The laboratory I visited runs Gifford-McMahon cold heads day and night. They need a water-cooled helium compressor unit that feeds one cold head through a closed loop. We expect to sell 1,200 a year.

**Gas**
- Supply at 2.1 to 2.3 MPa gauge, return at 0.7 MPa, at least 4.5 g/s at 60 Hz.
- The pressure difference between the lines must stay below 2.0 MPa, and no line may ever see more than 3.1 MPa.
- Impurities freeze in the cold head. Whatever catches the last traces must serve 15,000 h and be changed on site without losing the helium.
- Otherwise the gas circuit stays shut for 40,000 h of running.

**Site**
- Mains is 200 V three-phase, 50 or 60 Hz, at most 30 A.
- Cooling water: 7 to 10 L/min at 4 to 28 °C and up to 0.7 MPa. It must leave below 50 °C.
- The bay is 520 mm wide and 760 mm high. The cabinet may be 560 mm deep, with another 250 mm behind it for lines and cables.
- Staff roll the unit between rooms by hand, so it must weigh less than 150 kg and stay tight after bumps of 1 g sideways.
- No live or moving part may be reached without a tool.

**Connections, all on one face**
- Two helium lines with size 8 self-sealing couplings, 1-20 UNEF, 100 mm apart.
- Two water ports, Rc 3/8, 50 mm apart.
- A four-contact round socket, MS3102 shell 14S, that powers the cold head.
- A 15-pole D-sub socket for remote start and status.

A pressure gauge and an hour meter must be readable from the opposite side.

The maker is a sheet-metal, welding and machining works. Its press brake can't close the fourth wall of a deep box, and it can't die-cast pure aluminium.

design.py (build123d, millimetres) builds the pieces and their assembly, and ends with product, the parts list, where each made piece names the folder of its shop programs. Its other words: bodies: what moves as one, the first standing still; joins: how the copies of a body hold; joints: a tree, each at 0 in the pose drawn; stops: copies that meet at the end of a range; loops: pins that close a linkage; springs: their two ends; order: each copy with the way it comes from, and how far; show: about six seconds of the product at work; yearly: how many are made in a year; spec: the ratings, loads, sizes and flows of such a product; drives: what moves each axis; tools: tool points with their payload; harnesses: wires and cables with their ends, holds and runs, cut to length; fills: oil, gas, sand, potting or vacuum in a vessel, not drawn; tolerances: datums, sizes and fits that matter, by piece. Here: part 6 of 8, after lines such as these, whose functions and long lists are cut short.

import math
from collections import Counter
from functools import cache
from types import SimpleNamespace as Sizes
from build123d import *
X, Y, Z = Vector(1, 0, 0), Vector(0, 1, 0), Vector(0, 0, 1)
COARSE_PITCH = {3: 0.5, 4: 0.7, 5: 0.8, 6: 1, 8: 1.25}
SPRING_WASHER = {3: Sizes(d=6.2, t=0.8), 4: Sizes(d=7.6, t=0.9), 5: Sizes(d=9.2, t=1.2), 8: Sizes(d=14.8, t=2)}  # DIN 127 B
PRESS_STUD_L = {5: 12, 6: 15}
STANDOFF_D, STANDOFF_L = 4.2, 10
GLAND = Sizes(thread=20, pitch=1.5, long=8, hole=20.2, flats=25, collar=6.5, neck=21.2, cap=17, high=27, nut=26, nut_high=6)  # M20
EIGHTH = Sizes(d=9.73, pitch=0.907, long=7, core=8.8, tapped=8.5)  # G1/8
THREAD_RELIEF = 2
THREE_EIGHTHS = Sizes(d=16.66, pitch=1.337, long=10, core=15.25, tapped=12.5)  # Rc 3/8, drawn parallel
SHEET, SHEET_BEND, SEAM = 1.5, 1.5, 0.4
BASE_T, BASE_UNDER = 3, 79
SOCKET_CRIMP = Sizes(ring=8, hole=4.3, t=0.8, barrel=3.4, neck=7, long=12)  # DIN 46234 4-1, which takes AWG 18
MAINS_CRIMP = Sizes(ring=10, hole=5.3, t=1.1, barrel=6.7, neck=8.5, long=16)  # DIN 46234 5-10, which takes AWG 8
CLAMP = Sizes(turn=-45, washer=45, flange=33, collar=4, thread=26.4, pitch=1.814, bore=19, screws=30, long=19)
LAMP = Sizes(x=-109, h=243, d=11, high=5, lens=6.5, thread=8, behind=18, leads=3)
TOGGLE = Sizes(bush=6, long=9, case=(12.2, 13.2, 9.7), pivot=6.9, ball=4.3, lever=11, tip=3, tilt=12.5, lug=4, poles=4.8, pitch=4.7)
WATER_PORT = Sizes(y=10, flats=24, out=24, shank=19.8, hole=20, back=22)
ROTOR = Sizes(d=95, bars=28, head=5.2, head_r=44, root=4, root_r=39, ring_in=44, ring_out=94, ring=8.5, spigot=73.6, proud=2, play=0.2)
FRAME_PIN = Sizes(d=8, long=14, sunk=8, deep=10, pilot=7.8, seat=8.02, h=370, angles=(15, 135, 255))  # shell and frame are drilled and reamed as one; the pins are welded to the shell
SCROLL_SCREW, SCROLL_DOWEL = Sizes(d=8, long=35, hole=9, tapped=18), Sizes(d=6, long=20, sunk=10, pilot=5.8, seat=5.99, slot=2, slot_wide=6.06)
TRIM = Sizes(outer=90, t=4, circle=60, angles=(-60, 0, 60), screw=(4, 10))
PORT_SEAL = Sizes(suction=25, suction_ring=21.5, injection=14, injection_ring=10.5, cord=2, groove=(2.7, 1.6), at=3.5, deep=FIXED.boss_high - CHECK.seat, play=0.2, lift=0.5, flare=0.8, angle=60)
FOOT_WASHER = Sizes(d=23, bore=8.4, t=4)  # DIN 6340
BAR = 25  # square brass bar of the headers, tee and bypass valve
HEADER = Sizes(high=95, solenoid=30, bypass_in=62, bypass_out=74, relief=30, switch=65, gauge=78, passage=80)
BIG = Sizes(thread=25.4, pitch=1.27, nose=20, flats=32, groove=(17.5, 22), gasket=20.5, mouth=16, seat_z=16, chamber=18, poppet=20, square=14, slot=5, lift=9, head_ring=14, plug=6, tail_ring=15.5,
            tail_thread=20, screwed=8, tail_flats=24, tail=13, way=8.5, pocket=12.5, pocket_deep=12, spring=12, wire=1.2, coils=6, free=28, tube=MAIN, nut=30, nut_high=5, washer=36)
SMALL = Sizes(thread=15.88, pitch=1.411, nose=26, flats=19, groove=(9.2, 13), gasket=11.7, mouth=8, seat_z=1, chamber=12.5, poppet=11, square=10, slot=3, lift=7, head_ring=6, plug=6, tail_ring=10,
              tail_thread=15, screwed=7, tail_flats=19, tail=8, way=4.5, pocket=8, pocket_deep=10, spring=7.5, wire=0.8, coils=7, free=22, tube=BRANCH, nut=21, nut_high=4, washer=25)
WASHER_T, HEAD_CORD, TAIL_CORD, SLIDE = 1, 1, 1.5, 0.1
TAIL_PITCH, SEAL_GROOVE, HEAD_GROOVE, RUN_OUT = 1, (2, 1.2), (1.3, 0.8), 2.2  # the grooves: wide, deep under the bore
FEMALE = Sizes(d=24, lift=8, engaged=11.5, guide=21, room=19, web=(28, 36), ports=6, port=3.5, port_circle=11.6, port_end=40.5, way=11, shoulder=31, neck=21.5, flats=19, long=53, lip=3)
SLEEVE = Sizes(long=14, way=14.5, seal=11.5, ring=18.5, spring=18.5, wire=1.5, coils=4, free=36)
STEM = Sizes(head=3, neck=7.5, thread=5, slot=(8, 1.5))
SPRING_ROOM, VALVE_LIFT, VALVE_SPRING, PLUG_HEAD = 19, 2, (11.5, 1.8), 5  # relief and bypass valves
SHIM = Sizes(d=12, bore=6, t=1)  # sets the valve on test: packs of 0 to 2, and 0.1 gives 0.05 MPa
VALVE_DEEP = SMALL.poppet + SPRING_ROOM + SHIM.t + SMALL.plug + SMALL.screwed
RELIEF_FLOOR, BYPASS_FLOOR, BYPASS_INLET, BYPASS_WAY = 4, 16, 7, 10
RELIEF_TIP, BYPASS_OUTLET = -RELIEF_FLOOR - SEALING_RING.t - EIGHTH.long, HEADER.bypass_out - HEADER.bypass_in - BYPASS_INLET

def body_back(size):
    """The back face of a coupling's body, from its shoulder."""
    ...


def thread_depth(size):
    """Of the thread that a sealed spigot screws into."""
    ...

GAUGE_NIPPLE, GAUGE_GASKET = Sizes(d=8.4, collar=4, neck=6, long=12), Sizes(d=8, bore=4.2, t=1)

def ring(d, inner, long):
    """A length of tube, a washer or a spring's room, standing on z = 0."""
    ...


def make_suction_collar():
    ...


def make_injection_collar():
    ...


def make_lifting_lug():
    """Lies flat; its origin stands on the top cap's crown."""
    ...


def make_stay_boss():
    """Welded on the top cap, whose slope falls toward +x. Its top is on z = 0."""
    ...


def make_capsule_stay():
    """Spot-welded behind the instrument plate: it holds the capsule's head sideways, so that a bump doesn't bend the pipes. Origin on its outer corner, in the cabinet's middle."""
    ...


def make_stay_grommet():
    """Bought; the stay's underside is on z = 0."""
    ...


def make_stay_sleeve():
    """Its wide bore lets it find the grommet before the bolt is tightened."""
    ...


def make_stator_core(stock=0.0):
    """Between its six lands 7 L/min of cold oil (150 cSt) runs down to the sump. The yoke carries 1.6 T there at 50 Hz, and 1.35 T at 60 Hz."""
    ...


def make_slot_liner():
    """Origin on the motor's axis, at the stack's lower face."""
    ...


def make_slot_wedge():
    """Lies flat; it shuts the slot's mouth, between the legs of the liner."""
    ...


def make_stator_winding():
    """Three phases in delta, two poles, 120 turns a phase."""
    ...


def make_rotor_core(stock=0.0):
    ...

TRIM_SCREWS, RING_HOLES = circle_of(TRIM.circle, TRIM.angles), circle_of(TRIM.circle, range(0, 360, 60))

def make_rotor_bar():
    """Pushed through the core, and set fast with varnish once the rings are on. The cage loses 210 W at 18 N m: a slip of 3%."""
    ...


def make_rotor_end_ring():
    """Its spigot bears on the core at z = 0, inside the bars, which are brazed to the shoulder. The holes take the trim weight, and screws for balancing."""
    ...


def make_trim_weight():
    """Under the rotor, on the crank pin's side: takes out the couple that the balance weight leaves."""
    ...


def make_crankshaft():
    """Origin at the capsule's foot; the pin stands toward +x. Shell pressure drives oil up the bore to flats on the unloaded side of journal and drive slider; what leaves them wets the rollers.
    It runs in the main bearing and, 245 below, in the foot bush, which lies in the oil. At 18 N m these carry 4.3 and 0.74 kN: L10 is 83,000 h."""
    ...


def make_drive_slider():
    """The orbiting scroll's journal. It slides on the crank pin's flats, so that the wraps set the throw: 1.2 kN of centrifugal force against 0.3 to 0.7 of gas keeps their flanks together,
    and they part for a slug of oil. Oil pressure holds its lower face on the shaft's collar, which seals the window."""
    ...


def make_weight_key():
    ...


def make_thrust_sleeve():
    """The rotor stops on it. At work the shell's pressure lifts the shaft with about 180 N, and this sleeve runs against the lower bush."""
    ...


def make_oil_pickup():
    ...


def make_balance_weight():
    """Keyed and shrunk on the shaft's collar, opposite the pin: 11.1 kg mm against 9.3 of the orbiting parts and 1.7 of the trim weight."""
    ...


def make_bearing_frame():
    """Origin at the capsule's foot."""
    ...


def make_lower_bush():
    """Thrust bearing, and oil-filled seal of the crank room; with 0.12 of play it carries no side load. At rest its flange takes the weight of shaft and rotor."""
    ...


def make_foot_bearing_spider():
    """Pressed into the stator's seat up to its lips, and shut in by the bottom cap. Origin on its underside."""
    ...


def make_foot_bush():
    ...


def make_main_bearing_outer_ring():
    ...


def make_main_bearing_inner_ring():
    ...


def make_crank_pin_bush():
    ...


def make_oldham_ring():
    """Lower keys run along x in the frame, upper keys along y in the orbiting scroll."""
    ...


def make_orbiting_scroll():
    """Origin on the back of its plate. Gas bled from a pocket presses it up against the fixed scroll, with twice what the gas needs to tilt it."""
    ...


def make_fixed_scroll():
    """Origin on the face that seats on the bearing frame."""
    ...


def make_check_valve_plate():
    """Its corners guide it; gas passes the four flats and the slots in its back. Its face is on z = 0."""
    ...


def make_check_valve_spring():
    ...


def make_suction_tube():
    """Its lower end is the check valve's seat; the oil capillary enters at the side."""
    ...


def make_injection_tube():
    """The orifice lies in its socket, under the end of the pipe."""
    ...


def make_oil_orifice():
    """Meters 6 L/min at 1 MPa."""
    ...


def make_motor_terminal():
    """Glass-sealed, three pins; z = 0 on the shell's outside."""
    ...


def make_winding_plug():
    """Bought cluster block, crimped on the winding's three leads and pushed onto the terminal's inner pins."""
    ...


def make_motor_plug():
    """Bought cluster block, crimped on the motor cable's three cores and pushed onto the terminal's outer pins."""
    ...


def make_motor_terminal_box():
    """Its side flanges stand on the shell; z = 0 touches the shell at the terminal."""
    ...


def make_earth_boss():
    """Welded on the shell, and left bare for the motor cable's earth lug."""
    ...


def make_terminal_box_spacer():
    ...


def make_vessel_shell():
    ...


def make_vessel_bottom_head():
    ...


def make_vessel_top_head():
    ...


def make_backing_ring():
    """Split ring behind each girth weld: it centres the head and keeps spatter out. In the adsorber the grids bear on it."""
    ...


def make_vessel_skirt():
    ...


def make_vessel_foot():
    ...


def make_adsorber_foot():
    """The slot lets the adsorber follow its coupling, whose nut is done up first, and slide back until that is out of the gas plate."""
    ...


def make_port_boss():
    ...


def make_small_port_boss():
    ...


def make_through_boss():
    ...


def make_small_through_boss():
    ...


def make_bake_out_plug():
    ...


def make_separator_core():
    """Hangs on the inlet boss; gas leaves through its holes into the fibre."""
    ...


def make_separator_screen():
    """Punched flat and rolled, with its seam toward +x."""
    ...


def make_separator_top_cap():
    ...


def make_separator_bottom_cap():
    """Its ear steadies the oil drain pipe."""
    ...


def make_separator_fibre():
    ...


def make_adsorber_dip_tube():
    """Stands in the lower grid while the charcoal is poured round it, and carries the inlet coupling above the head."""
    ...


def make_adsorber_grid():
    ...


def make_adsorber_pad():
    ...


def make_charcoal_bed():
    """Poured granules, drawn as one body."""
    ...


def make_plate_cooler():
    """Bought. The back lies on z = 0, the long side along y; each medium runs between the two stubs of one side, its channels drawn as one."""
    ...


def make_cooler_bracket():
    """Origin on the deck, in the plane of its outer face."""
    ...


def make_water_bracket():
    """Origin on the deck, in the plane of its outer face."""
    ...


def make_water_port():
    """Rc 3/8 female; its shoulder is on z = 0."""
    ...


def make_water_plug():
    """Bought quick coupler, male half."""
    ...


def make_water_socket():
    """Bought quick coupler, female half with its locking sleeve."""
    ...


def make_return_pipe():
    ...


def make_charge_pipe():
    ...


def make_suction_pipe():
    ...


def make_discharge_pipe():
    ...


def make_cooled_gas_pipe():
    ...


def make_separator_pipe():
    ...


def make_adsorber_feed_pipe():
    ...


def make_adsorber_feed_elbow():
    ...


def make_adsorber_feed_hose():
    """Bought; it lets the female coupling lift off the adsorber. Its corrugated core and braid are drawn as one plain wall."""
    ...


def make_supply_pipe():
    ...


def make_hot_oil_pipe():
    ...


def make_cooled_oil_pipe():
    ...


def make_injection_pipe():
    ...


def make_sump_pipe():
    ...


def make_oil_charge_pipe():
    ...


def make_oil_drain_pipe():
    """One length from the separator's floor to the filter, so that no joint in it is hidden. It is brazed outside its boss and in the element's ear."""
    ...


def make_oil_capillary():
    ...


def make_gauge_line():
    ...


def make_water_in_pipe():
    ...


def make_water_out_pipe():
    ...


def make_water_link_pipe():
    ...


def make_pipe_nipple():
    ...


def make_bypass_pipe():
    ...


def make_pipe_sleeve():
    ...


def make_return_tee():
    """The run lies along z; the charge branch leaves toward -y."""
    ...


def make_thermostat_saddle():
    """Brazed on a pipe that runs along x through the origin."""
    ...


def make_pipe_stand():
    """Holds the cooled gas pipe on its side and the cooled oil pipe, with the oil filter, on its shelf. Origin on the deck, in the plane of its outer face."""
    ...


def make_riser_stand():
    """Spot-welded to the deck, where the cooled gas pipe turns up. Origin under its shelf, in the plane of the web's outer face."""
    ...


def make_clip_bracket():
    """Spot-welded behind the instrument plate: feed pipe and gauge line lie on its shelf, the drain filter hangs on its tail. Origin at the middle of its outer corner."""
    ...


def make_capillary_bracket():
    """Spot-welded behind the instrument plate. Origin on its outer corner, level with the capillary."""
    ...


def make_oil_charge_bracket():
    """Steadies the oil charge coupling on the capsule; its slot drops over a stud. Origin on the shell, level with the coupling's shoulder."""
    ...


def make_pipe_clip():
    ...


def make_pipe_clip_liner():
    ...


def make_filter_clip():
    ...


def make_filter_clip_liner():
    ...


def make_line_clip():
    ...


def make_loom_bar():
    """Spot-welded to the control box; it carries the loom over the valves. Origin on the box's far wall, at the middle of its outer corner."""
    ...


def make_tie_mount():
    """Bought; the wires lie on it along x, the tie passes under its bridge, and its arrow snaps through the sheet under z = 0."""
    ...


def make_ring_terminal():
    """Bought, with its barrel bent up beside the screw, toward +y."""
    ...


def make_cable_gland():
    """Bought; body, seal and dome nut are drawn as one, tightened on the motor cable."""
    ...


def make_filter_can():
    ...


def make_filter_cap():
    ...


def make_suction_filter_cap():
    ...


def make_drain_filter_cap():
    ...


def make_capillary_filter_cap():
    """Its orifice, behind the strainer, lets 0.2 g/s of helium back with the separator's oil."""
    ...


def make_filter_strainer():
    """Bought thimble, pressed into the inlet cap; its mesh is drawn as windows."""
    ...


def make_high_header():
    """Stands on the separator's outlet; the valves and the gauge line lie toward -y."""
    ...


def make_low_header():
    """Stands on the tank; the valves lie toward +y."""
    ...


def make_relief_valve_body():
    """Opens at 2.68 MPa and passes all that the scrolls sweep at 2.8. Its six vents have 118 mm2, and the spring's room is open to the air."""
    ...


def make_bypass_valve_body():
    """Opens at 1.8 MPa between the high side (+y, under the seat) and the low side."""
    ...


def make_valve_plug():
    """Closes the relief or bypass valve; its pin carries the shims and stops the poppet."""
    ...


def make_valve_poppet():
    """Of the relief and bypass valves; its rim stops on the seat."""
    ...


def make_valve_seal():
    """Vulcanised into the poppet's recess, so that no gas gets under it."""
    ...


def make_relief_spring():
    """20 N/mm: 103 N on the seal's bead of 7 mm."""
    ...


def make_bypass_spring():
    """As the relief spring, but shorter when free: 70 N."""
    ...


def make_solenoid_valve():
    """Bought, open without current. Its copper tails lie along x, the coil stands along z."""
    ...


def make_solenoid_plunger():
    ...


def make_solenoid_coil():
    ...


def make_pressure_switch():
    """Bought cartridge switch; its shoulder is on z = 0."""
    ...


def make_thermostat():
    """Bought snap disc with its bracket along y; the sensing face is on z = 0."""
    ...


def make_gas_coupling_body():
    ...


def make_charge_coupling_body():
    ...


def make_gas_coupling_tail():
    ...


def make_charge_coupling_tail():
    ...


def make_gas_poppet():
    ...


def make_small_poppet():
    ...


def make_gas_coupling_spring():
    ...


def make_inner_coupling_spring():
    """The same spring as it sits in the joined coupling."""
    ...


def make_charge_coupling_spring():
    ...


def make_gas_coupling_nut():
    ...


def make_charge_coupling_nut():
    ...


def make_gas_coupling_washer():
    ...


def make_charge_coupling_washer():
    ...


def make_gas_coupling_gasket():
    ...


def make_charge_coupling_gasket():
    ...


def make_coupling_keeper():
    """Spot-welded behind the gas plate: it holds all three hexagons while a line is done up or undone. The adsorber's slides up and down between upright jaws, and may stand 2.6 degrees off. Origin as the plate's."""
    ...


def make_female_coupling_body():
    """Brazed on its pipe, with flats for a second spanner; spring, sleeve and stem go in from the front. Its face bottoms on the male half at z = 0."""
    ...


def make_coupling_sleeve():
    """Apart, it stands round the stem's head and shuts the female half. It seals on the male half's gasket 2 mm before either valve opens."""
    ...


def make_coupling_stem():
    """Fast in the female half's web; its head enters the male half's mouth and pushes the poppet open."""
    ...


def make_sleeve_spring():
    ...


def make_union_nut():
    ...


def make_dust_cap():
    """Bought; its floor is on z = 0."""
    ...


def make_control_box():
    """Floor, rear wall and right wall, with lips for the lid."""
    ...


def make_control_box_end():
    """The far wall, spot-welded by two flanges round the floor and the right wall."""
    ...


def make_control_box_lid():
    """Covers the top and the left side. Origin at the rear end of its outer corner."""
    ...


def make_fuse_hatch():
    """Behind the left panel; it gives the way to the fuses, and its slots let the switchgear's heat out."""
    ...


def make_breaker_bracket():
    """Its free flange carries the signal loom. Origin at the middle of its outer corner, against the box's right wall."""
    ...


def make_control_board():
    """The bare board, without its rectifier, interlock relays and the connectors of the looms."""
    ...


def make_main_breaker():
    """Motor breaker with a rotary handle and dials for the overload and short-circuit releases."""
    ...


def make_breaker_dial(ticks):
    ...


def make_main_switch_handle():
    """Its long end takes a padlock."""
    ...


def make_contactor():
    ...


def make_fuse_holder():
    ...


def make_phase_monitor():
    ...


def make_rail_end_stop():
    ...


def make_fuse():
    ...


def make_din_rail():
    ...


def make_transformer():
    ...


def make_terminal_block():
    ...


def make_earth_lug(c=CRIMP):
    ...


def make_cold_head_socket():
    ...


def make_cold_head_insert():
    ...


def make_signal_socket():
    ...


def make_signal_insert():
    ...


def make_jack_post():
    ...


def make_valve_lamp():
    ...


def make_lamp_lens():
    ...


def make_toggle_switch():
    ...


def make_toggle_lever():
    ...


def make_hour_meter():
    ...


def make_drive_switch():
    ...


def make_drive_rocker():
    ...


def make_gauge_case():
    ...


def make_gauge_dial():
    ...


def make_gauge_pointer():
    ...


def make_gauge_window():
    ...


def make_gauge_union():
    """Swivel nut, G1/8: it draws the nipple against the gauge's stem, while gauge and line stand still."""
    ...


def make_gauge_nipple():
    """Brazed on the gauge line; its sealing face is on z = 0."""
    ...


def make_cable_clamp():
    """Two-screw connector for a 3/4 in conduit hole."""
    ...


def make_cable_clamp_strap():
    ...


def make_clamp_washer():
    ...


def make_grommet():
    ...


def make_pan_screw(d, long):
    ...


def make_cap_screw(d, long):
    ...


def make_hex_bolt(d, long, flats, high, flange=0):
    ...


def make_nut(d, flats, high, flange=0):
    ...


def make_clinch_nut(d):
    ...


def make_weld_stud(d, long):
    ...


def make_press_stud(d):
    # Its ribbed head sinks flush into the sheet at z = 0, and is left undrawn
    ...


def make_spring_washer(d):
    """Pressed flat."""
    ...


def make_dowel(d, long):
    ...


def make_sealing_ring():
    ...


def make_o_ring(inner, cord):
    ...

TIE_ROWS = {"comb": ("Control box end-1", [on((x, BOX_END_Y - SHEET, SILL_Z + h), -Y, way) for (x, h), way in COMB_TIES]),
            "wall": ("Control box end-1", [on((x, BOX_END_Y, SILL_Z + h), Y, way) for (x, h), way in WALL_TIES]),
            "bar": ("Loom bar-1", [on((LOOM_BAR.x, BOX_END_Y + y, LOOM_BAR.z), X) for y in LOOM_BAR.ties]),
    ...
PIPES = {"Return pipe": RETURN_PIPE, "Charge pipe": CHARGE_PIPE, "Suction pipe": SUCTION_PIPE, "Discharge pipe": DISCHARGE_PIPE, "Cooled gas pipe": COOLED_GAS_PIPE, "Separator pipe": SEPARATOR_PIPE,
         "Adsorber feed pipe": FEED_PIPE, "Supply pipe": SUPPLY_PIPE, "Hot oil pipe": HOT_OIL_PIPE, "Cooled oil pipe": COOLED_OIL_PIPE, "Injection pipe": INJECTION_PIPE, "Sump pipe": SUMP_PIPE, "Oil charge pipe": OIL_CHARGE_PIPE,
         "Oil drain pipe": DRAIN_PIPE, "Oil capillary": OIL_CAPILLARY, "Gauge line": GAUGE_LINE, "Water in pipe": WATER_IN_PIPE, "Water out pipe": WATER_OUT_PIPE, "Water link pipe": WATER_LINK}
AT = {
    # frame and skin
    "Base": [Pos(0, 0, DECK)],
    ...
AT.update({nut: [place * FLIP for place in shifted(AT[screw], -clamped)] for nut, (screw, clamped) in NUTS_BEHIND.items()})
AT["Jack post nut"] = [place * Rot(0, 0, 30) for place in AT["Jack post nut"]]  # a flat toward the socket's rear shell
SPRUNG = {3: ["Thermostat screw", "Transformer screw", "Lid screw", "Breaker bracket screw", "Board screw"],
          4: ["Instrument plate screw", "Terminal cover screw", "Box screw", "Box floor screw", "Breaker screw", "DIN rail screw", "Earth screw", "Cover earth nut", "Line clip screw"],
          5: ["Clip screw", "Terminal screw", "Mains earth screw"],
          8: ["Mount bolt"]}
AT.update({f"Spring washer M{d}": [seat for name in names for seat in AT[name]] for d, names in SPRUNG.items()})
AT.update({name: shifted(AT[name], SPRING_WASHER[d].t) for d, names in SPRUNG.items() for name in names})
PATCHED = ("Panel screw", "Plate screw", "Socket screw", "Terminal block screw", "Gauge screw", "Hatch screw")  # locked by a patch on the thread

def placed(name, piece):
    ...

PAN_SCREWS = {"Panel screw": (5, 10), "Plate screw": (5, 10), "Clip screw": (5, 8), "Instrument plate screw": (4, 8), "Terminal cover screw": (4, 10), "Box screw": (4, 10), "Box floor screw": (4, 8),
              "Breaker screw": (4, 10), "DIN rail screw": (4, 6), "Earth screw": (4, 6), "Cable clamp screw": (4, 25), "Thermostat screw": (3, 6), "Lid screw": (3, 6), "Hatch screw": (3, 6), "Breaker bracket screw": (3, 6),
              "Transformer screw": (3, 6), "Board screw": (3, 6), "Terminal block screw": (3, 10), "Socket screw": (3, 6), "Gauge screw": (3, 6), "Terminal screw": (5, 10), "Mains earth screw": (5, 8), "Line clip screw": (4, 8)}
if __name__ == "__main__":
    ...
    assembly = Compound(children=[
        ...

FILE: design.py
        *placed("Suction collar", make_suction_collar()),  # Suction collar
        *placed("Injection collar", make_injection_collar()),  # Injection collar
        *placed("Lifting lug", make_lifting_lug()),  # Lifting lug
        *placed("Stay boss", make_stay_boss()),  # Stay boss
        *placed("Stay sleeve", make_stay_sleeve()),  # Stay sleeve
        *placed("Stay grommet", make_stay_grommet()),  # Stay grommet
        *placed("Capsule stay", make_capsule_stay()),  # Capsule stay
        *placed("Stay bolt", make_hex_bolt(8, 35, 13, 8.1, 17.9)),  # Stay bolt
        *placed("Stator core", make_stator_core()),  # Stator core
        *placed("Slot liner", make_slot_liner()),  # Slot liner
        *placed("Slot wedge", make_slot_wedge()),  # Slot wedge
        *placed("Stator winding", make_stator_winding()),  # Stator winding
        *placed("Rotor core", make_rotor_core()),  # Rotor core
        *placed("Rotor bar", make_rotor_bar()),  # Rotor bar
        *placed("Rotor end ring", make_rotor_end_ring()),  # Rotor end ring
        *placed("Trim weight", make_trim_weight()),  # Trim weight
        *placed("Trim screw", make_cap_screw(*TRIM.screw)),  # Trim screw
        *placed("Crankshaft", make_crankshaft()),  # Crankshaft
        *placed("Drive slider", make_drive_slider()),  # Drive slider
        *placed("Weight key", make_weight_key()),  # Weight key
        *placed("Thrust sleeve", make_thrust_sleeve()),  # Thrust sleeve
        *placed("Oil pickup", make_oil_pickup()),  # Oil pickup
        *placed("Balance weight", make_balance_weight()),  # Balance weight
        *placed("Bearing frame", make_bearing_frame()),  # Bearing frame
        *placed("Lower bush", make_lower_bush()),  # Lower bush
        *placed("Foot bearing spider", make_foot_bearing_spider()),  # Foot bearing spider
        *placed("Foot bush", make_foot_bush()),  # Foot bush
        *placed("Main bearing outer ring", make_main_bearing_outer_ring()),  # Main bearing outer ring
        *placed("Main bearing inner ring", make_main_bearing_inner_ring()),  # Main bearing inner ring
        *placed("Oldham ring", make_oldham_ring()),  # Oldham ring
        *placed("Orbiting scroll", make_orbiting_scroll()),  # Orbiting scroll
        *placed("Crank pin bush", make_crank_pin_bush()),  # Crank pin bush
        *placed("Fixed scroll", make_fixed_scroll()),  # Fixed scroll
        *placed("Scroll screw", make_cap_screw(SCROLL_SCREW.d, SCROLL_SCREW.long)),  # Scroll screw
        *placed("Frame pin", make_dowel(FRAME_PIN.d, FRAME_PIN.long)),  # Frame pin
        *placed("Scroll dowel", make_dowel(SCROLL_DOWEL.d, SCROLL_DOWEL.long)),  # Scroll dowel
        *placed("Check valve spring", make_check_valve_spring()),  # Check valve spring
        *placed("Check valve plate", make_check_valve_plate()),  # Check valve plate
        *placed("Suction tube", make_suction_tube()),  # Suction tube
        *placed("Injection tube", make_injection_tube()),  # Injection tube
        *placed("Suction tube seal", make_o_ring(PORT_SEAL.suction_ring, PORT_SEAL.cord)),  # Suction tube seal
        *placed("Injection tube seal", make_o_ring(PORT_SEAL.injection_ring, PORT_SEAL.cord)),  # Injection tube seal
        *placed("Oil orifice", make_oil_orifice()),  # Oil orifice
        *placed("Motor terminal", make_motor_terminal()),  # Motor terminal
        *placed("Winding plug", make_winding_plug()),  # Winding plug
        *placed("Motor plug", make_motor_plug()),  # Motor plug
        *placed("Motor terminal box", make_motor_terminal_box()),  # Motor terminal box
        *placed("Terminal box stud", make_weld_stud(8, 40)),  # Terminal box stud
        *placed("Terminal box spacer", make_terminal_box_spacer()),  # Terminal box spacer
        *placed("Terminal box nut", make_nut(8, 13, 8, 17.9)),  # Terminal box nut
        *placed("Earth boss", make_earth_boss()),  # Earth boss
        *placed("Vessel foot", make_vessel_foot()),  # Vessel foot
        *placed("Adsorber foot", make_adsorber_foot()),  # Adsorber foot
        *placed("Adsorber washer", ring(FOOT_WASHER.d, FOOT_WASHER.bore, FOOT_WASHER.t)),  # Adsorber washer
        *placed("Vessel nut", make_nut(8, 13, 8, 17.9)),  # Vessel nut
        *placed("Vessel skirt", make_vessel_skirt()),  # Vessel skirt
        *placed("Vessel bottom head", make_vessel_bottom_head()),  # Vessel bottom head
        *placed("Vessel shell", make_vessel_shell()),  # Vessel shell

        *placed("Backing ring", make_backing_ring()),  # Backing ring
        *placed("Vessel top head", make_vessel_top_head()),  # Vessel top head
        *placed("Port boss", make_port_boss()),  # Port boss
        *placed("Through boss", make_through_boss()),  # Through boss
        *placed("Small port boss", make_small_port_boss()),  # Small port boss
        *placed("Bake out plug", make_bake_out_plug()),  # Bake out plug
        *placed("Separator core", make_separator_core()),  # Separator core
        *placed("Separator fibre", make_separator_fibre()),  # Separator fibre
        *placed("Separator screen", make_separator_screen()),  # Separator screen
        *placed("Separator top cap", make_separator_top_cap()),  # Separator top cap
        *placed("Separator bottom cap", make_separator_bottom_cap()),  # Separator bottom cap
        *placed("Small through boss", make_small_through_boss()),  # Small through boss
        *placed("Adsorber dip tube", make_adsorber_dip_tube()),  # Adsorber dip tube
        *placed("Adsorber grid", make_adsorber_grid()),  # Adsorber grid
        *placed("Adsorber pad", make_adsorber_pad()),  # Adsorber pad
        *placed("Charcoal bed", make_charcoal_bed()),  # Charcoal bed
        *placed("Plate cooler", make_plate_cooler()),  # Plate cooler
        *placed("Cooler bracket", make_cooler_bracket()),  # Cooler bracket
        *placed("Cooler nut", make_nut(6, 10, 6, 14.2)),  # Cooler nut
        *placed("Bracket stud", make_press_stud(6)),  # Bracket stud
        *placed("Bracket nut", make_nut(6, 10, 6, 14.2)),  # Bracket nut
        *placed("Water bracket", make_water_bracket()),  # Water bracket
        *placed("Water port", make_water_port()),  # Water port
        *placed("Water socket", make_water_socket()),  # Water socket
        *placed("Water plug", make_water_plug()),  # Water plug
        *placed("Return pipe", make_return_pipe()),  # Return pipe
        *placed("Charge pipe", make_charge_pipe()),  # Charge pipe
        *placed("Suction pipe", make_suction_pipe()),  # Suction pipe
        *placed("Discharge pipe", make_discharge_pipe()),  # Discharge pipe
        *placed("Cooled gas pipe", make_cooled_gas_pipe()),  # Cooled gas pipe
        *placed("Separator pipe", make_separator_pipe()),  # Separator pipe
        *placed("Adsorber feed pipe", make_adsorber_feed_pipe()),  # Adsorber feed pipe
        *placed("Adsorber feed hose", make_adsorber_feed_hose()),  # Adsorber feed hose
        *placed("Adsorber feed elbow", make_adsorber_feed_elbow()),  # Adsorber feed elbow
        *placed("Supply pipe", make_supply_pipe()),  # Supply pipe
        *placed("Hot oil pipe", make_hot_oil_pipe()),  # Hot oil pipe
        *placed("Cooled oil pipe", make_cooled_oil_pipe()),  # Cooled oil pipe
        *placed("Injection pipe", make_injection_pipe()),  # Injection pipe
        *placed("Sump pipe", make_sump_pipe()),  # Sump pipe
        *placed("Oil charge pipe", make_oil_charge_pipe()),  # Oil charge pipe
        *placed("Oil drain pipe", make_oil_drain_pipe()),  # Oil drain pipe
        *placed("Oil capillary", make_oil_capillary()),  # Oil capillary
        *placed("Gauge line", make_gauge_line()),  # Gauge line
        *placed("Water in pipe", make_water_in_pipe()),  # Water in pipe
        *placed("Water out pipe", make_water_out_pipe()),  # Water out pipe
        *placed("Water link pipe", make_water_link_pipe()),  # Water link pipe
        *placed("Pipe nipple", make_pipe_nipple()),  # Pipe nipple
        *placed("Pipe sleeve", make_pipe_sleeve()),  # Pipe sleeve
        *placed("Return tee", make_return_tee()),  # Return tee
        *placed("Filter can", make_filter_can()),  # Filter can
        *placed("Filter strainer", make_filter_strainer()),  # Filter strainer
        *placed("Filter cap", make_filter_cap()),  # Filter cap
        *placed("Suction filter cap", make_suction_filter_cap()),  # Suction filter cap
        *placed("Drain filter cap", make_drain_filter_cap()),  # Drain filter cap
        *placed("Capillary filter cap", make_capillary_filter_cap()),  # Capillary filter cap
        *placed("Low header", make_low_header()),  # Low header
        *placed("High header", make_high_header()),  # High header
        *placed("Relief valve body", make_relief_valve_body()),  # Relief valve body
        *placed("Bypass valve body", make_bypass_valve_body()),  # Bypass valve body
        *placed("Bypass pipe", make_bypass_pipe()),  # Bypass pipe
        *placed("Relief spring", make_relief_spring()),  # Relief spring
        *placed("Bypass spring", make_bypass_spring()),  # Bypass spring
        *placed("Valve plug", make_valve_plug()),  # Valve plug
        *placed("Valve poppet", make_valve_poppet()),  # Valve poppet
        *placed("Valve seal", make_valve_seal()),  # Valve seal
        *placed("Valve shim", ring(SHIM.d, SHIM.bore, SHIM.t)),  # Valve shim
        *placed("Solenoid valve", make_solenoid_valve()),  # Solenoid valve
        *placed("Solenoid plunger", make_solenoid_plunger()),  # Solenoid plunger
        *placed("Solenoid coil", make_solenoid_coil()),  # Solenoid coil
        *placed("High pressure switch", make_pressure_switch()),  # High pressure switch
        *placed("Low pressure switch", make_pressure_switch()),  # Low pressure switch
        *placed("Sealing ring", make_sealing_ring()),  # Sealing ring
        *placed("Thermostat saddle", make_thermostat_saddle()),  # Thermostat saddle
        *placed("Discharge thermostat", make_thermostat()),  # Discharge thermostat
        *placed("Cooler thermostat", make_thermostat()),  # Cooler thermostat
        *placed("Thermostat screw", make_pan_screw(*PAN_SCREWS["Thermostat screw"])),  # Thermostat screw
        *placed("Pipe stand", make_pipe_stand()),  # Pipe stand
        *placed("Riser stand", make_riser_stand()),  # Riser stand
        *placed("Clip bracket", make_clip_bracket()),  # Clip bracket
        *placed("Pipe clip", make_pipe_clip()),  # Pipe clip
        *placed("Pipe clip liner", make_pipe_clip_liner()),  # Pipe clip liner
        *placed("Filter clip", make_filter_clip()),  # Filter clip
        *placed("Filter clip liner", make_filter_clip_liner()),  # Filter clip liner
        *placed("Clip screw", make_pan_screw(*PAN_SCREWS["Clip screw"])),  # Clip screw
        *placed("Clip nut", make_clinch_nut(5)),  # Clip nut
        *placed("Capillary bracket", make_capillary_bracket()),  # Capillary bracket
        *placed("Line clip", make_line_clip()),  # Line clip
        *placed("Line clip screw", make_pan_screw(*PAN_SCREWS["Line clip screw"])),  # Line clip screw
        *placed("Oil charge bracket", make_oil_charge_bracket()),  # Oil charge bracket
        *placed("Oil charge stud", make_weld_stud(8, 16)),  # Oil charge stud
        *placed("Oil charge nut", make_nut(8, 13, 8, 17.9)),  # Oil charge nut
        *placed("Loom bar", make_loom_bar()),  # Loom bar
        *placed("Tie mount", make_tie_mount()),  # Tie mount
        *placed("Cable gland", make_cable_gland()),  # Cable gland
        *placed("Gland nut", make_nut(GLAND.thread, GLAND.nut, GLAND.nut_high)),  # Gland nut
        *placed("Gas coupling body", make_gas_coupling_body()),  # Gas coupling body
        *placed("Gas coupling tail", make_gas_coupling_tail()),  # Gas coupling tail
        *placed("Gas tail seal", make_o_ring(BIG.tail_ring, TAIL_CORD)),  # Gas tail seal
        *placed("Gas poppet", make_gas_poppet()),  # Gas poppet
        *placed("Coupling keeper", make_coupling_keeper()),  # Coupling keeper
        *placed("Coupling sleeve", make_coupling_sleeve()),  # Coupling sleeve
        *placed("Coupling stem", make_coupling_stem()),  # Coupling stem
        *placed("Sleeve spring", make_sleeve_spring()),  # Sleeve spring
        *placed("Sleeve seal", make_o_ring(SLEEVE.ring, TAIL_CORD)),  # Sleeve seal
        *placed("Gas poppet seal", make_o_ring(BIG.head_ring, HEAD_CORD)),  # Gas poppet seal
        *placed("Gas coupling spring", make_gas_coupling_spring()),  # Gas coupling spring
        *placed("Inner coupling spring", make_inner_coupling_spring()),  # Inner coupling spring
        *placed("Gas coupling gasket", make_gas_coupling_gasket()),  # Gas coupling gasket
        *placed("Gas coupling washer", make_gas_coupling_washer()),  # Gas coupling washer
        *placed("Gas coupling nut", make_gas_coupling_nut()),  # Gas coupling nut
        *placed("Female coupling body", make_female_coupling_body()),  # Female coupling body
        *placed("Union nut", make_union_nut()),  # Union nut
        *placed("Charge coupling body", make_charge_coupling_body()),  # Charge coupling body
        *placed("Charge coupling tail", make_charge_coupling_tail()),  # Charge coupling tail
        *placed("Small tail seal", make_o_ring(SMALL.tail_ring, TAIL_CORD)),  # Small tail seal
        *placed("Small poppet", make_small_poppet()),  # Small poppet
        *placed("Small poppet seal", make_o_ring(SMALL.head_ring, HEAD_CORD)),  # Small poppet seal
        *placed("Charge coupling spring", make_charge_coupling_spring()),  # Charge coupling spring
        *placed("Charge coupling gasket", make_charge_coupling_gasket()),  # Charge coupling gasket
        *placed("Charge coupling washer", make_charge_coupling_washer()),  # Charge coupling washer
        *placed("Charge coupling nut", make_charge_coupling_nut()),  # Charge coupling nut
        *placed("Dust cap", make_dust_cap()),  # Dust cap
        *placed("Control box", make_control_box()),  # Control box
        *placed("Control box end", make_control_box_end()),  # Control box end
        *placed("Control box lid", make_control_box_lid()),  # Control box lid
        *placed("Lid screw", make_pan_screw(*PAN_SCREWS["Lid screw"])),  # Lid screw
        *placed("Fuse hatch", make_fuse_hatch()),  # Fuse hatch
        *placed("Hatch screw", make_pan_screw(*PAN_SCREWS["Hatch screw"])),  # Hatch screw
        *placed("Box nut", make_clinch_nut(4)),  # Box nut
        *placed("Box washer", ring(9, 4.3, 0.8)),  # Box washer
        *placed("Box screw", make_pan_screw(*PAN_SCREWS["Box screw"])),  # Box screw
        *placed("Box floor screw", make_pan_screw(*PAN_SCREWS["Box floor screw"])),  # Box floor screw
        *placed("Main breaker", make_main_breaker()),  # Main breaker
        *placed("Main switch handle", make_main_switch_handle()),  # Main switch handle
        *placed("Short circuit dial", make_breaker_dial(5)),  # Short circuit dial
        *placed("Overload dial", make_breaker_dial(9)),  # Overload dial
        *placed("Breaker bracket", make_breaker_bracket()),  # Breaker bracket
        *placed("Breaker screw", make_pan_screw(*PAN_SCREWS["Breaker screw"])),  # Breaker screw
        *placed("Breaker bracket screw", make_pan_screw(*PAN_SCREWS["Breaker bracket screw"])),  # Breaker bracket screw
        *placed("DIN rail", make_din_rail()),  # DIN rail
        *placed("DIN rail nut", make_clinch_nut(4)),  # DIN rail nut
        *placed("DIN rail screw", make_pan_screw(*PAN_SCREWS["DIN rail screw"])),  # DIN rail screw
        *placed("Contactor", make_contactor()),  # Contactor
        *placed("Fuse holder", make_fuse_holder()),  # Fuse holder
        *placed("Fuse", make_fuse()),  # Fuse
        *placed("Phase monitor", make_phase_monitor()),  # Phase monitor
        *placed("Rail end stop", make_rail_end_stop()),  # Rail end stop
        *placed("Transformer", make_transformer()),  # Transformer
        *placed("Transformer screw", make_pan_screw(*PAN_SCREWS["Transformer screw"])),  # Transformer screw
        *placed("Control board", make_control_board()),  # Control board
        *placed("Board standoff", ring(STANDOFF_D, 3, STANDOFF_L)),  # Board standoff
        *placed("Board screw", make_pan_screw(*PAN_SCREWS["Board screw"])),  # Board screw
        *placed("Terminal block", make_terminal_block()),  # Terminal block
        *placed("Terminal block screw", make_pan_screw(*PAN_SCREWS["Terminal block screw"])),  # Terminal block screw
        *placed("Ring terminal", make_ring_terminal()),  # Ring terminal
        *placed("Terminal screw", make_pan_screw(*PAN_SCREWS["Terminal screw"])),  # Terminal screw
        *placed("Earth lug", make_earth_lug()),  # Earth lug
        *placed("Socket earth lug", make_earth_lug(SOCKET_CRIMP)),  # Socket earth lug
        *placed("Mains earth lug", make_earth_lug(MAINS_CRIMP)),  # Mains earth lug
        *placed("Mains earth screw", make_pan_screw(*PAN_SCREWS["Mains earth screw"])),  # Mains earth screw
        *placed("Mains earth nut", make_clinch_nut(5)),  # Mains earth nut
        *placed("Earth screw", make_pan_screw(*PAN_SCREWS["Earth screw"])),  # Earth screw
        *placed("Cover earth stud", make_weld_stud(4, 10)),  # Cover earth stud
        *placed("Cover earth nut", make_nut(4, 7, 3.2)),  # Cover earth nut
        *placed("Cold head socket", make_cold_head_socket()),  # Cold head socket
        *placed("Cold head insert", make_cold_head_insert()),  # Cold head insert
        *placed("Socket screw", make_pan_screw(*PAN_SCREWS["Socket screw"])),  # Socket screw
        *placed("Signal socket", make_signal_socket()),  # Signal socket
        *placed("Signal insert", make_signal_insert()),  # Signal insert
        *placed("Jack post", make_jack_post()),  # Jack post
        *placed("Valve lamp", make_valve_lamp()),  # Valve lamp
        *placed("Lamp lens", make_lamp_lens()),  # Lamp lens
        *placed("Lamp nut", make_nut(LAMP.thread, 10, 2)),  # Lamp nut
        *placed("Toggle switch", make_toggle_switch()),  # Toggle switch
        *placed("Toggle nut", make_nut(TOGGLE.bush, 8, 2)),  # Toggle nut
        *placed("Toggle lever", make_toggle_lever()),  # Toggle lever
        *placed("Grommet", make_grommet()),  # Grommet
        *placed("Cable clamp", make_cable_clamp()),  # Cable clamp
        *placed("Cable clamp strap", make_cable_clamp_strap()),  # Cable clamp strap
        *placed("Cable clamp screw", make_pan_screw(*PAN_SCREWS["Cable clamp screw"])),  # Cable clamp screw
        *placed("Clamp washer", make_clamp_washer()),  # Clamp washer
        *placed("Clamp nut", make_nut(CLAMP.thread, 32, 4)),  # Clamp nut
        *placed("Gauge case", make_gauge_case()),  # Gauge case
        *placed("Gauge dial", make_gauge_dial()),  # Gauge dial
        *placed("Gauge window", make_gauge_window()),  # Gauge window
        *placed("Gauge pointer", make_gauge_pointer()),  # Gauge pointer
        *placed("Gauge screw", make_pan_screw(*PAN_SCREWS["Gauge screw"])),  # Gauge screw
        *placed("Gauge union", make_gauge_union()),  # Gauge union
        *placed("Gauge nipple", make_gauge_nipple()),  # Gauge nipple
        *placed("Gauge gasket", ring(GAUGE_GASKET.d, GAUGE_GASKET.bore, GAUGE_GASKET.t)),  # Gauge gasket
        *placed("Hour meter", make_hour_meter()),  # Hour meter
        *placed("Drive switch", make_drive_switch()),  # Drive switch
        *placed("Drive rocker", make_drive_rocker()),  # Drive rocker
        *placed("Base nut", make_clinch_nut(5)),  # Base nut
        *placed("Post flange nut", make_clinch_nut(4)),  # Post flange nut
        *placed("Box rail nut", make_clinch_nut(4)),  # Box rail nut
        *placed("Line clip nut", make_clinch_nut(4)),  # Line clip nut
        *placed("Gauge nut", make_clinch_nut(3)),  # Gauge nut
        *placed("Socket nut", make_clinch_nut(3)),  # Socket nut
        *placed("Terminal block nut", make_clinch_nut(3)),  # Terminal block nut
        *placed("Transformer nut", make_clinch_nut(3)),  # Transformer nut
        *placed("Lid nut", make_clinch_nut(3)),  # Lid nut
        *placed("Hatch nut", make_clinch_nut(3)),  # Hatch nut
        *placed("Breaker bracket nut", make_clinch_nut(3)),  # Breaker bracket nut
        *placed("Jack post nut", make_nut(3, 5.5, 2.4)),  # Jack post nut
        *placed("Spring washer M3", make_spring_washer(3)),  # Spring washer M3
        *placed("Spring washer M4", make_spring_washer(4)),  # Spring washer M4
        *placed("Spring washer M5", make_spring_washer(5)),  # Spring washer M5
        *placed("Spring washer M8", make_spring_washer(8)),  # Spring washer M8
    ])


# ================================================================ the product
BEIGE, GREY_BEIGE, BLACK, ZINC = "#c6c2b4 paint", "#8c897c paint", "black paint", "zinc steel"
DC01, S235, FREE_STEEL, BRASS, IRON = "steel DC01", "mild steel S235", "free-cutting steel 11SMnPb30", "brass C360", "cast iron"


def made(material, finish, *names, **more):
    return {name: {"folder": name.lower().replace(" ", "_"), "material": material, "finish": finish, **more} for name in names}


def bought(what, material, finish, grams, *names, **more):
    return {name: {"bought": what, "material": material, "finish": finish, "grams": grams, **more} for name in names}


def standard(what, *names, **more):
    return {name: {"bought": what, **more} for name in names}


def male(d, pitch, z0, z1, at=((0, 0),)):
    return [{"male": True, "d": d, "pitch": pitch, "from": [x, y, z0], "to": [x, y, z1]} for x, y in at]


def female(d, pitch, z0, z1, at=((0, 0),)):
    return [{**thread, "male": False} for thread in male(d, pitch, z0, z1, at)]


def seat_thread(size, z, way):
    return female(size.tail_thread, TAIL_PITCH, z, z + way * thread_depth(size))


def coupling_threads(size):
    return male(size.thread, size.pitch, RUN_OUT, size.nose) + seat_thread(size, body_back(size), 1)


def every(*names):
    """Copy names: a piece's name gives all its copies."""
    return [copy for name in names for copy in ([f"{name}-{k + 1}" for k in range(len(AT[name]))] if name in AT else [name])]


def some(name, *numbers):
    return [f"{name}-{k}" for k in numbers]


def place_of(copy):
    name, _, number = copy.rpartition("-")
    return AT[name][int(number) - 1]


def axis_of(copy):
    return place_of(copy).z_axis.direction


def joined(how, host, *names):
    return [[copy, host, how] for copy in every(*names)]


def chain(how, *copies):
    return [[a, b, how] for a, b in zip(copies, copies[1:])]


def hinge(name, copy, span=None, on_body="frame", axis=None, **more):
    return {"name": name, "type": "hinge", "on": on_body, "moves": name, "at": place_of(copy).position, "axis": axis or axis_of(copy), **({"range": span} if span else {}), **more}


def slide(name, copy, span, axis, on_body="frame", **more):
    return {"name": name, "type": "slide", "on": on_body, "moves": name, "at": place_of(copy).position, "axis": axis, "range": span, **more}


def put(way, travel, *names):
    """One step for each copy, all from the same side."""
    return [{"put": [copy], "from": way, "travel": travel} for copy in every(*names)]


def fit(travel, *names):
    """One step for each copy, along its own axis; a negative travel comes from behind."""
    return [{"put": [copy], "from": axis_of(copy) * math.copysign(1, travel), "travel": abs(travel)} for copy in every(*names)]


def unit(way, travel, *names):
    return [{"put": every(*names), "from": way, "travel": travel}]


def led_in(name, *moves):
    return [{"put": every(name), "path": list(moves)}]


def aside(group, first, *steps):
    return [{"group": group, "steps": [{"put": every(first)}, *[step for more in steps for step in more]]}]


def wrapped(how, *copies):
    return [{"put": list(copies), "in_place": how}]


def pipe_clip_steps(k):
    return wrapped("opened", f"Pipe clip-{k}", f"Pipe clip liner-{k}") + fit(20, f"Clip screw-{k}")


WASHER_UNDER = {copy: washer for d, names in SPRUNG.items() for copy, washer in zip(every(*names), every(f"Spring washer M{d}"))}


def with_washers(steps):
    """Each spring washer goes in just ahead of its screw or nut; where the way has corners, it rides on the screw."""
    result = []
    for step in steps:
        copy = step.get("put", [None])[0]
        if "group" in step:
            result.append({**step, "steps": with_washers(step["steps"])})
        elif copy not in WASHER_UNDER:
            result.append(step)
        elif "path" in step:
            result += [*aside(f"{copy} with washer", copy, fit(-20, WASHER_UNDER[copy])), {**step, "put": [f"@{copy} with washer"]}]
        else:
            result += [{**step, "put": [WASHER_UNDER[copy]]}, step]
    return result


def spot(copy, x=0.0, y=0.0, z=0.0):
    """A point of a copy, in the product's frame."""
    return (place_of(copy) * Pos(x, y, z)).position


def tie_mounts(*rows):
    """The copies in those rows."""
    row_of = [row for row, (_, places) in TIE_ROWS.items() for _ in places]
    return [copy for copy, row in zip(every("Tie mount"), row_of) if row in rows]


def vessel_welds(k, foot):
    return chain("weld", foot, f"Vessel skirt-{k}", f"Vessel bottom head-{k}", f"Vessel shell-{k}", f"Vessel top head-{k}") + joined("weld", f"Vessel shell-{k}", *some("Backing ring", 2 * k - 1, 2 * k))


def vessel_steps(k):
    return put(Z, 100, f"Vessel skirt-{k}", f"Vessel bottom head-{k}", f"Backing ring-{2 * k - 1}", f"Vessel shell-{k}")


def filter_steps(name, k, inlet, outlet):
    return aside(name, inlet, put(axis_of(f"Filter can-{k}"), 60, f"Filter strainer-{k}", f"Filter can-{k}", outlet))


def poppet_steps(name, poppet_copy, seal, way, *more):
    return aside(name, poppet_copy, put(axis_of(poppet_copy), 30, seal, *more)) + put(way, 60, f"@{name}")


def toggle_steps(k):
    """The hole and the nut pass over the tilted lever."""
    lever = axis_of(f"Toggle lever-{k}") * 30
    return [{"put": [f"Toggle switch-{k}", f"Toggle lever-{k}"], "path": [Y * TOGGLE.long, -lever]}, *led_in(f"Toggle nut-{k}", Y * (SHEET - TOGGLE.long), lever)]


# valve: poppet, its seal, spring, seat, stop when open, lift
VALVES = {
    "return valve": ("Gas poppet-1", "Gas poppet seal-1", "Gas coupling spring-1", "Gas coupling body-1", "Gas coupling tail-1", BIG.lift),
    "supply valve": ("Gas poppet-2", "Gas poppet seal-2", "Gas coupling spring-2", "Gas coupling body-2", "Gas coupling tail-2", BIG.lift),
    "charge valve": ("Small poppet-1", "Small poppet seal-1", "Charge coupling spring-1", "Charge coupling body-1", "Charge coupling tail-1", SMALL.lift),
    "oil charge valve": ("Small poppet-2", "Small poppet seal-2", "Charge coupling spring-2", "Charge coupling body-2", "Charge coupling tail-2", SMALL.lift),
    "relief valve": ("Valve poppet-1", "Valve seal-1", "Relief spring-1", "Relief valve body-1", "Valve plug-1", VALVE_LIFT),
    "bypass valve": ("Valve poppet-2", "Valve seal-2", "Bypass spring-1", "Bypass valve body-1", "Valve plug-2", VALVE_LIFT),
}


def coupling_steps(name, tail_seal):
    """Seal, spring, poppet and body go onto the brazed tail."""
    poppet_copy, seal, spring, body, *_ = VALVES[name]
    return put(axis_of(body), 60, tail_seal, spring) + poppet_steps(name, poppet_copy, seal, axis_of(body)) + fit(60, body)


def valve_steps(name, tail_seal, shim):
    """Poppet, spring and shimmed plug go into the body."""
    poppet_copy, seal, spring, body, plug, _ = VALVES[name]
    return poppet_steps(name, poppet_copy, seal, axis_of(body)) + aside(f"{name} plug", plug, fit(40, tail_seal, shim)) + put(axis_of(body), 60, spring, f"@{name} plug")


def valve_spring(name):
    poppet_copy, _, spring, *_ = VALVES[name]
    size = BIG if poppet_copy.startswith("Gas") else SMALL
    long = size.lift + size.pocket_deep if "coupling" in spring else SPRING_ROOM
    back = place_of(poppet_copy).position - axis_of(poppet_copy) * size.poppet
    return {"copy": spring, "from": ["frame", back - axis_of(poppet_copy) * long], "to": [name, back]}


PIECES = {
    **made(S235, ZINC, "Base", "Left post", "Right post", "Rear rail", "Box rail", "Cooler bracket", "Terminal box spacer"),
    **made("structural steel S355", BLACK, "Water bracket"),
    **made(S235, BLACK, "Capsule foot", "Capsule shell", "Lifting lug", "Vessel foot", "Adsorber foot", "Vessel skirt", "Vessel shell", "Port boss", "Small port boss", "Bake out plug",
           "Suction tube", "Injection tube", "Capsule bottom cap", "Capsule top cap", "Vessel bottom head", "Vessel top head"),
    **made(DC01, BLACK, "Motor terminal box"),
    **made(DC01, BEIGE, "Rear frame", "Reveal", "Front panel", "Gas plate", "Electrical plate", "Terminal cover", "Terminal cover side", "Instrument plate"),
    **made(DC01, GREY_BEIGE, "Side panel", "Top cover", "Cover strip"),
    **made(DC01, ZINC, "Control box", "Control box end", "Control box lid", "Breaker bracket", "Gas coupling washer", "Charge coupling washer"),
    **made(S235, "steel", "Trim weight", "Balance weight", "Oil pickup", "Separator core", "Backing ring"),
    **made(DC01, "steel", "Separator screen", "Separator top cap", "Separator bottom cap", "Adsorber grid", "Outlet baffle"),
    **made(IRON, "cast iron", "Bearing frame", "Fixed scroll", "Orbiting scroll"),
    **made("alloy steel 42CrMo4", "ground steel", "Crankshaft", "Thrust sleeve", "Drive slider"),
    **made("polyester film", "#eeeadc plastic", "Slot liner"),
    **made("aramid paper", "#e2d5ae plastic", "Slot wedge"),
    **made("aluminium A356", "aluminium", "Oldham ring"),
    **made("copper ETP", "copper", "Rotor bar"),
    **made("copper ETP", "copper", "Rotor end ring", threads=female(TRIM.screw[0], COARSE_PITCH[TRIM.screw[0]], 0, ROTOR.ring, RING_HOLES)),
    **made("electrical steel M400-50A", "steel", "Stator core", "Rotor core"),
    **made("copper winding", "copper", "Stator winding"),
    **made("bronze CuSn12", "bronze", "Lower bush"),
    **made("stainless steel 303", "stainless", "Check valve plate"),
    **made("copper", "copper", *PIPES, "Pipe nipple", "Bypass pipe", "Adsorber dip tube", "Filter can"),
    **made(BRASS, "brass", "Oil orifice", "Return tee", "Thermostat saddle", "Filter cap", "Suction filter cap", "Drain filter cap", "Capillary filter cap"),

    **made(BRASS, "brass", "Low header", threads=female(EIGHTH.d, EIGHTH.pitch, HEADER.high, HEADER.high - EIGHTH.tapped)),
    **made(BRASS, "brass", "Gauge union", threads=female(EIGHTH.d, EIGHTH.pitch, 0, -EIGHTH.tapped)),
    **made(BRASS, "nickel", "Water port", threads=female(THREE_EIGHTHS.d, THREE_EIGHTHS.pitch, WATER_PORT.out, WATER_PORT.out - THREE_EIGHTHS.tapped)),
    **made(BRASS, "brass", "High header", threads=[{"male": False, "d": EIGHTH.d, "pitch": EIGHTH.pitch, "from": [0, BAR / 2, h], "to": [0, BAR / 2 - EIGHTH.tapped, h]} for h in (HEADER.relief, HEADER.switch)]),
    **made(BRASS, "brass", "Relief valve body", threads=male(EIGHTH.d, EIGHTH.pitch, -RELIEF_FLOOR - THREAD_RELIEF, RELIEF_TIP) + seat_thread(SMALL, VALVE_DEEP, -1)),
    **made(BRASS, "brass", "Bypass valve body", threads=seat_thread(SMALL, VALVE_DEEP, -1)),
    **made(BRASS, "brass", "Valve plug", "Charge coupling tail", threads=male(SMALL.tail_thread, TAIL_PITCH, THREAD_RELIEF, SMALL.screwed)),
    **made(BRASS, "brass", "Gas coupling tail", threads=male(BIG.tail_thread, TAIL_PITCH, THREAD_RELIEF, BIG.screwed)),
    **made(FREE_STEEL, ZINC, "Gas coupling body", threads=coupling_threads(BIG)),
    **made(FREE_STEEL, ZINC, "Charge coupling body", threads=coupling_threads(SMALL)),
    **made(FREE_STEEL, ZINC, "Gas coupling nut", threads=female(BIG.thread, BIG.pitch, 0, BIG.nut_high)),
    **made(FREE_STEEL, ZINC, "Charge coupling nut", threads=female(SMALL.thread, SMALL.pitch, 0, SMALL.nut_high)),
    **made(BRASS, "brass", "Union nut", threads=female(BIG.thread, BIG.pitch, 0, FEMALE.engaged + 2 * RUN_OUT)),
    **made(BRASS, "brass", "Female coupling body", threads=female(STEM.thread, COARSE_PITCH[STEM.thread], *FEMALE.web)),
    **made(FREE_STEEL, "blackened steel", "Gas poppet", "Valve poppet", "Small poppet"),
    **made("stainless spring steel 301", "stainless", "Check valve spring", "Relief spring", "Bypass spring", "Gas coupling spring", "Inner coupling spring", "Charge coupling spring"),
    **made("rubber FKM", "black rubber", "Gas coupling gasket", "Charge coupling gasket"),
    **made("FR4", "green", "Control board"),
    **made(S235, ZINC, "Pipe stand", "Riser stand"),
    **made(DC01, ZINC, "Loom bar", "Oil charge bracket"),
    **made(DC01, BEIGE, "Clip bracket", "Capillary bracket"),
    **made(S235, "steel", "Earth boss"),
    **made(S235, ZINC, "Deck stiffener"),
    **made(DC01, ZINC, "Fuse hatch"),
    **made("copper", "copper", "Adsorber feed elbow"),
    **made(BRASS, "brass", "Gauge nipple"),
    **made(BRASS, "brass", "Coupling sleeve"),
    **made("stainless steel 303", "stainless", "Coupling stem", threads=male(STEM.thread, COARSE_PITCH[STEM.thread], FEMALE.web[0] + THREAD_RELIEF, FEMALE.web[1])),
    **made(IRON, "cast iron", "Foot bearing spider"),
    **made(S235, BLACK, "Through boss", "Stay boss", "Small through boss", "Suction collar", "Injection collar"),
    **made(S235, BEIGE, "Coupling keeper", "Capsule stay"),
    **made(S235, ZINC, "Stay sleeve"),
    **made("stainless spring steel 301", "stainless", "Sleeve spring"),
    **made("rubber FKM", "black rubber", "Valve seal"),
    **{name: {"bought": f"ISO7045 M{d}x{long}" + (" with thread lock patch" if name in PATCHED else ""), **({"finish": "brass"} if name in ("Box screw", "Socket screw") else {})}
       for name, (d, long) in PAN_SCREWS.items()},
    **{f"Spring washer M{d}": {"bought": f"spring lock washer M{d}, DIN 127 B, {d}.1 x {w.d} x {w.t}", "material": "zinc steel", "finish": ZINC, "grams": grams}
       for (d, w), grams in zip(SPRING_WASHER.items(), (0.11, 0.19, 0.36, 1.6))},
    **standard("CLINCH M5", "Base nut", "Rail nut", "Post nut", "Strip nut", "Clip nut", "Mains earth nut"),
    **standard("CLINCH M4", "Box nut", "DIN rail nut", "Post flange nut", "Box rail nut", "Line clip nut"),
    **standard("CLINCH M3", "Gauge nut", "Socket nut", "Terminal block nut", "Transformer nut", "Lid nut", "Hatch nut", "Breaker bracket nut"),
    **standard("STANDOFF M3x10", "Board standoff"),
    **standard("ISO7089 M4", "Box washer", finish="brass"),
    **standard("ISO4032 M3", "Jack post nut"),
    **standard("ISO4032 M4", "Cover earth nut"),
    **standard("ISO4017 M8x12", "Mount bolt"),
    **standard("ISO4762 M8x35 with thread lock patch", "Scroll screw"),
    **standard("ISO4762 M4x10 with thread lock patch", "Trim screw"),
    **standard("ISO2338 6x20", "Scroll dowel"),
    **standard("ISO2338 8x14", "Frame pin"),
    **bought("copper sealing washer DIN7603 A 10 x 13.5 x 1", "copper", "copper", 0.55, "Sealing ring"),
    **{name: {"bought": f"ORING {inner}x{cord}", "material": "rubber FKM"} for name, inner, cord in (
        ("Gas tail seal", BIG.tail_ring, TAIL_CORD), ("Gas poppet seal", BIG.head_ring, HEAD_CORD), ("Small tail seal", SMALL.tail_ring, TAIL_CORD), ("Small poppet seal", SMALL.head_ring, HEAD_CORD),
        ("Sleeve seal", SLEEVE.ring, TAIL_CORD), ("Suction tube seal", PORT_SEAL.suction_ring, PORT_SEAL.cord), ("Injection tube seal", PORT_SEAL.injection_ring, PORT_SEAL.cord))},
    **bought("weld stud M8 x 16, ISO 13918 PT, steel 4.8, copper plated", S235, "copper plated steel", 5.3, "Oil charge stud", threads=male(8, 1.25, 1.5, 16)),
    **bought("weld stud M8 x 20, ISO 13918 PT, steel 4.8, copper plated", S235, "copper plated steel", 6.55, "Vessel stud", threads=male(8, 1.25, 2, 20)),
    **bought("weld stud M8 x 40, ISO 13918 PT, steel 4.8, copper plated", S235, "copper plated steel", 13, "Terminal box stud", threads=male(8, 1.25, 2, 40)),
    **bought("serrated flange nut M8, class 8, zinc plated, DIN 6923", "steel, class 8", ZINC, 7.86, "Mount nut", "Vessel nut", "Terminal box nut", "Oil charge nut", threads=female(8, 1.25, 0, 8)),
    **bought("heavy washer 8.4 x 23 x 4, DIN 6340, 350 HV, zinc plated", "zinc steel", ZINC, 11.3, "Adsorber washer"),
    **bought("self-clinching flush-head stud M5 x 12, hardened steel, zinc plated", "zinc steel", ZINC, 1.7, "Castor stud", threads=male(5, 0.8, BASE_T + 1, PRESS_STUD_L[5])),
    **bought("self-clinching flush-head stud M6 x 15, hardened steel, zinc plated", "zinc steel", ZINC, 3, "Bracket stud", threads=male(6, 1, BASE_T + 1, PRESS_STUD_L[6])),
    **bought("serrated flange nut M5, class 8, zinc plated, DIN 6923", "steel, class 8", ZINC, 1.9, "Castor nut", threads=female(5, 0.8, 0, 5)),
    **bought("serrated flange nut M6, class 8, zinc plated, DIN 6923", "steel, class 8", ZINC, 3.4, "Bracket nut", "Cooler nut", threads=female(6, 1, 0, 6)),
    **bought("weld stud M4 x 10, ISO 13918 PT, steel 4.8, copper plated", S235, "copper plated steel", 1, "Cover earth stud", threads=male(4, 0.7, 1.5, 10)),
    **bought("shim ring DIN 988, 6 x 12 x 1", "stainless steel 304", "stainless", 0.67, "Valve shim"),
    **bought("copper flat gasket for a G1/8 gauge, 8 x 4.2 x 1", "copper", "copper", 0.33, "Gauge gasket"),
    **bought("braided corrugated metal hose 1/2 in, 229 long, copper solder ends, 45 bar", "stainless steel 304", "stainless", 150, "Adsorber feed hose"),
    **bought("thin panel nut M8x0.75, hexagon 10, 2 thick, brass", "brass", "nickel", 0.6, "Lamp nut", threads=female(LAMP.thread, 0.75, 0, 2)),
    **bought("thin panel nut M6x0.75, hexagon 8, 2 thick, brass", "brass", "nickel", 0.5, "Toggle nut", threads=female(TOGGLE.bush, 0.75, 0, 2)),
    **bought("rubber grommet for a 20 mm hole, 20 x 15, 1.5 mm panel", "rubber", "black rubber", 1.9, "Grommet", flexible=True),
    **bought("cable gland M20 x 1.5, cable 10 to 14 mm, nylon, IP68", "PA6", "light grey plastic", 12.8, "Cable gland", threads=male(GLAND.thread, GLAND.pitch, 0, -GLAND.long)),
    **bought("gland lock nut M20 x 1.5, nylon", "PA6", "light grey plastic", 2, "Gland nut", threads=female(GLAND.thread, GLAND.pitch, 0, GLAND.nut_high)),
    **bought("P-clip 13 mm, band 12 wide, rubber-lined steel, M5", "zinc steel", ZINC, 6.1, "Pipe clip", flexible=True),
    **bought("P-clip 13 mm, band 12 wide, rubber-lined steel, M5", "rubber NBR", "black rubber", 1.4, "Pipe clip liner", flexible=True),
    **bought("P-clip 32 mm, band 12 wide, rubber-lined steel, M5", "zinc steel", ZINC, 11.5, "Filter clip", flexible=True),
    **bought("P-clip 32 mm, band 12 wide, rubber-lined steel, M5", "rubber NBR", "black rubber", 3, "Filter clip liner", flexible=True),
    **bought("nylon P-clip 3 mm, 10 wide, M4, black", "PA6", "black plastic", 0.5, "Line clip", flexible=True),
    **bought("push-in cable tie mount clip 10 x 10, for ties to 3.6 and a 4.8 hole in sheet to 2, heat stabilised", "PA66", "black plastic", 0.5, "Tie mount"),
    **bought("crimp ring terminal M5, bent 90 degrees, 6 to 10 mm2 (AWG 8)", "copper", "tin", 3, "Ring terminal"),
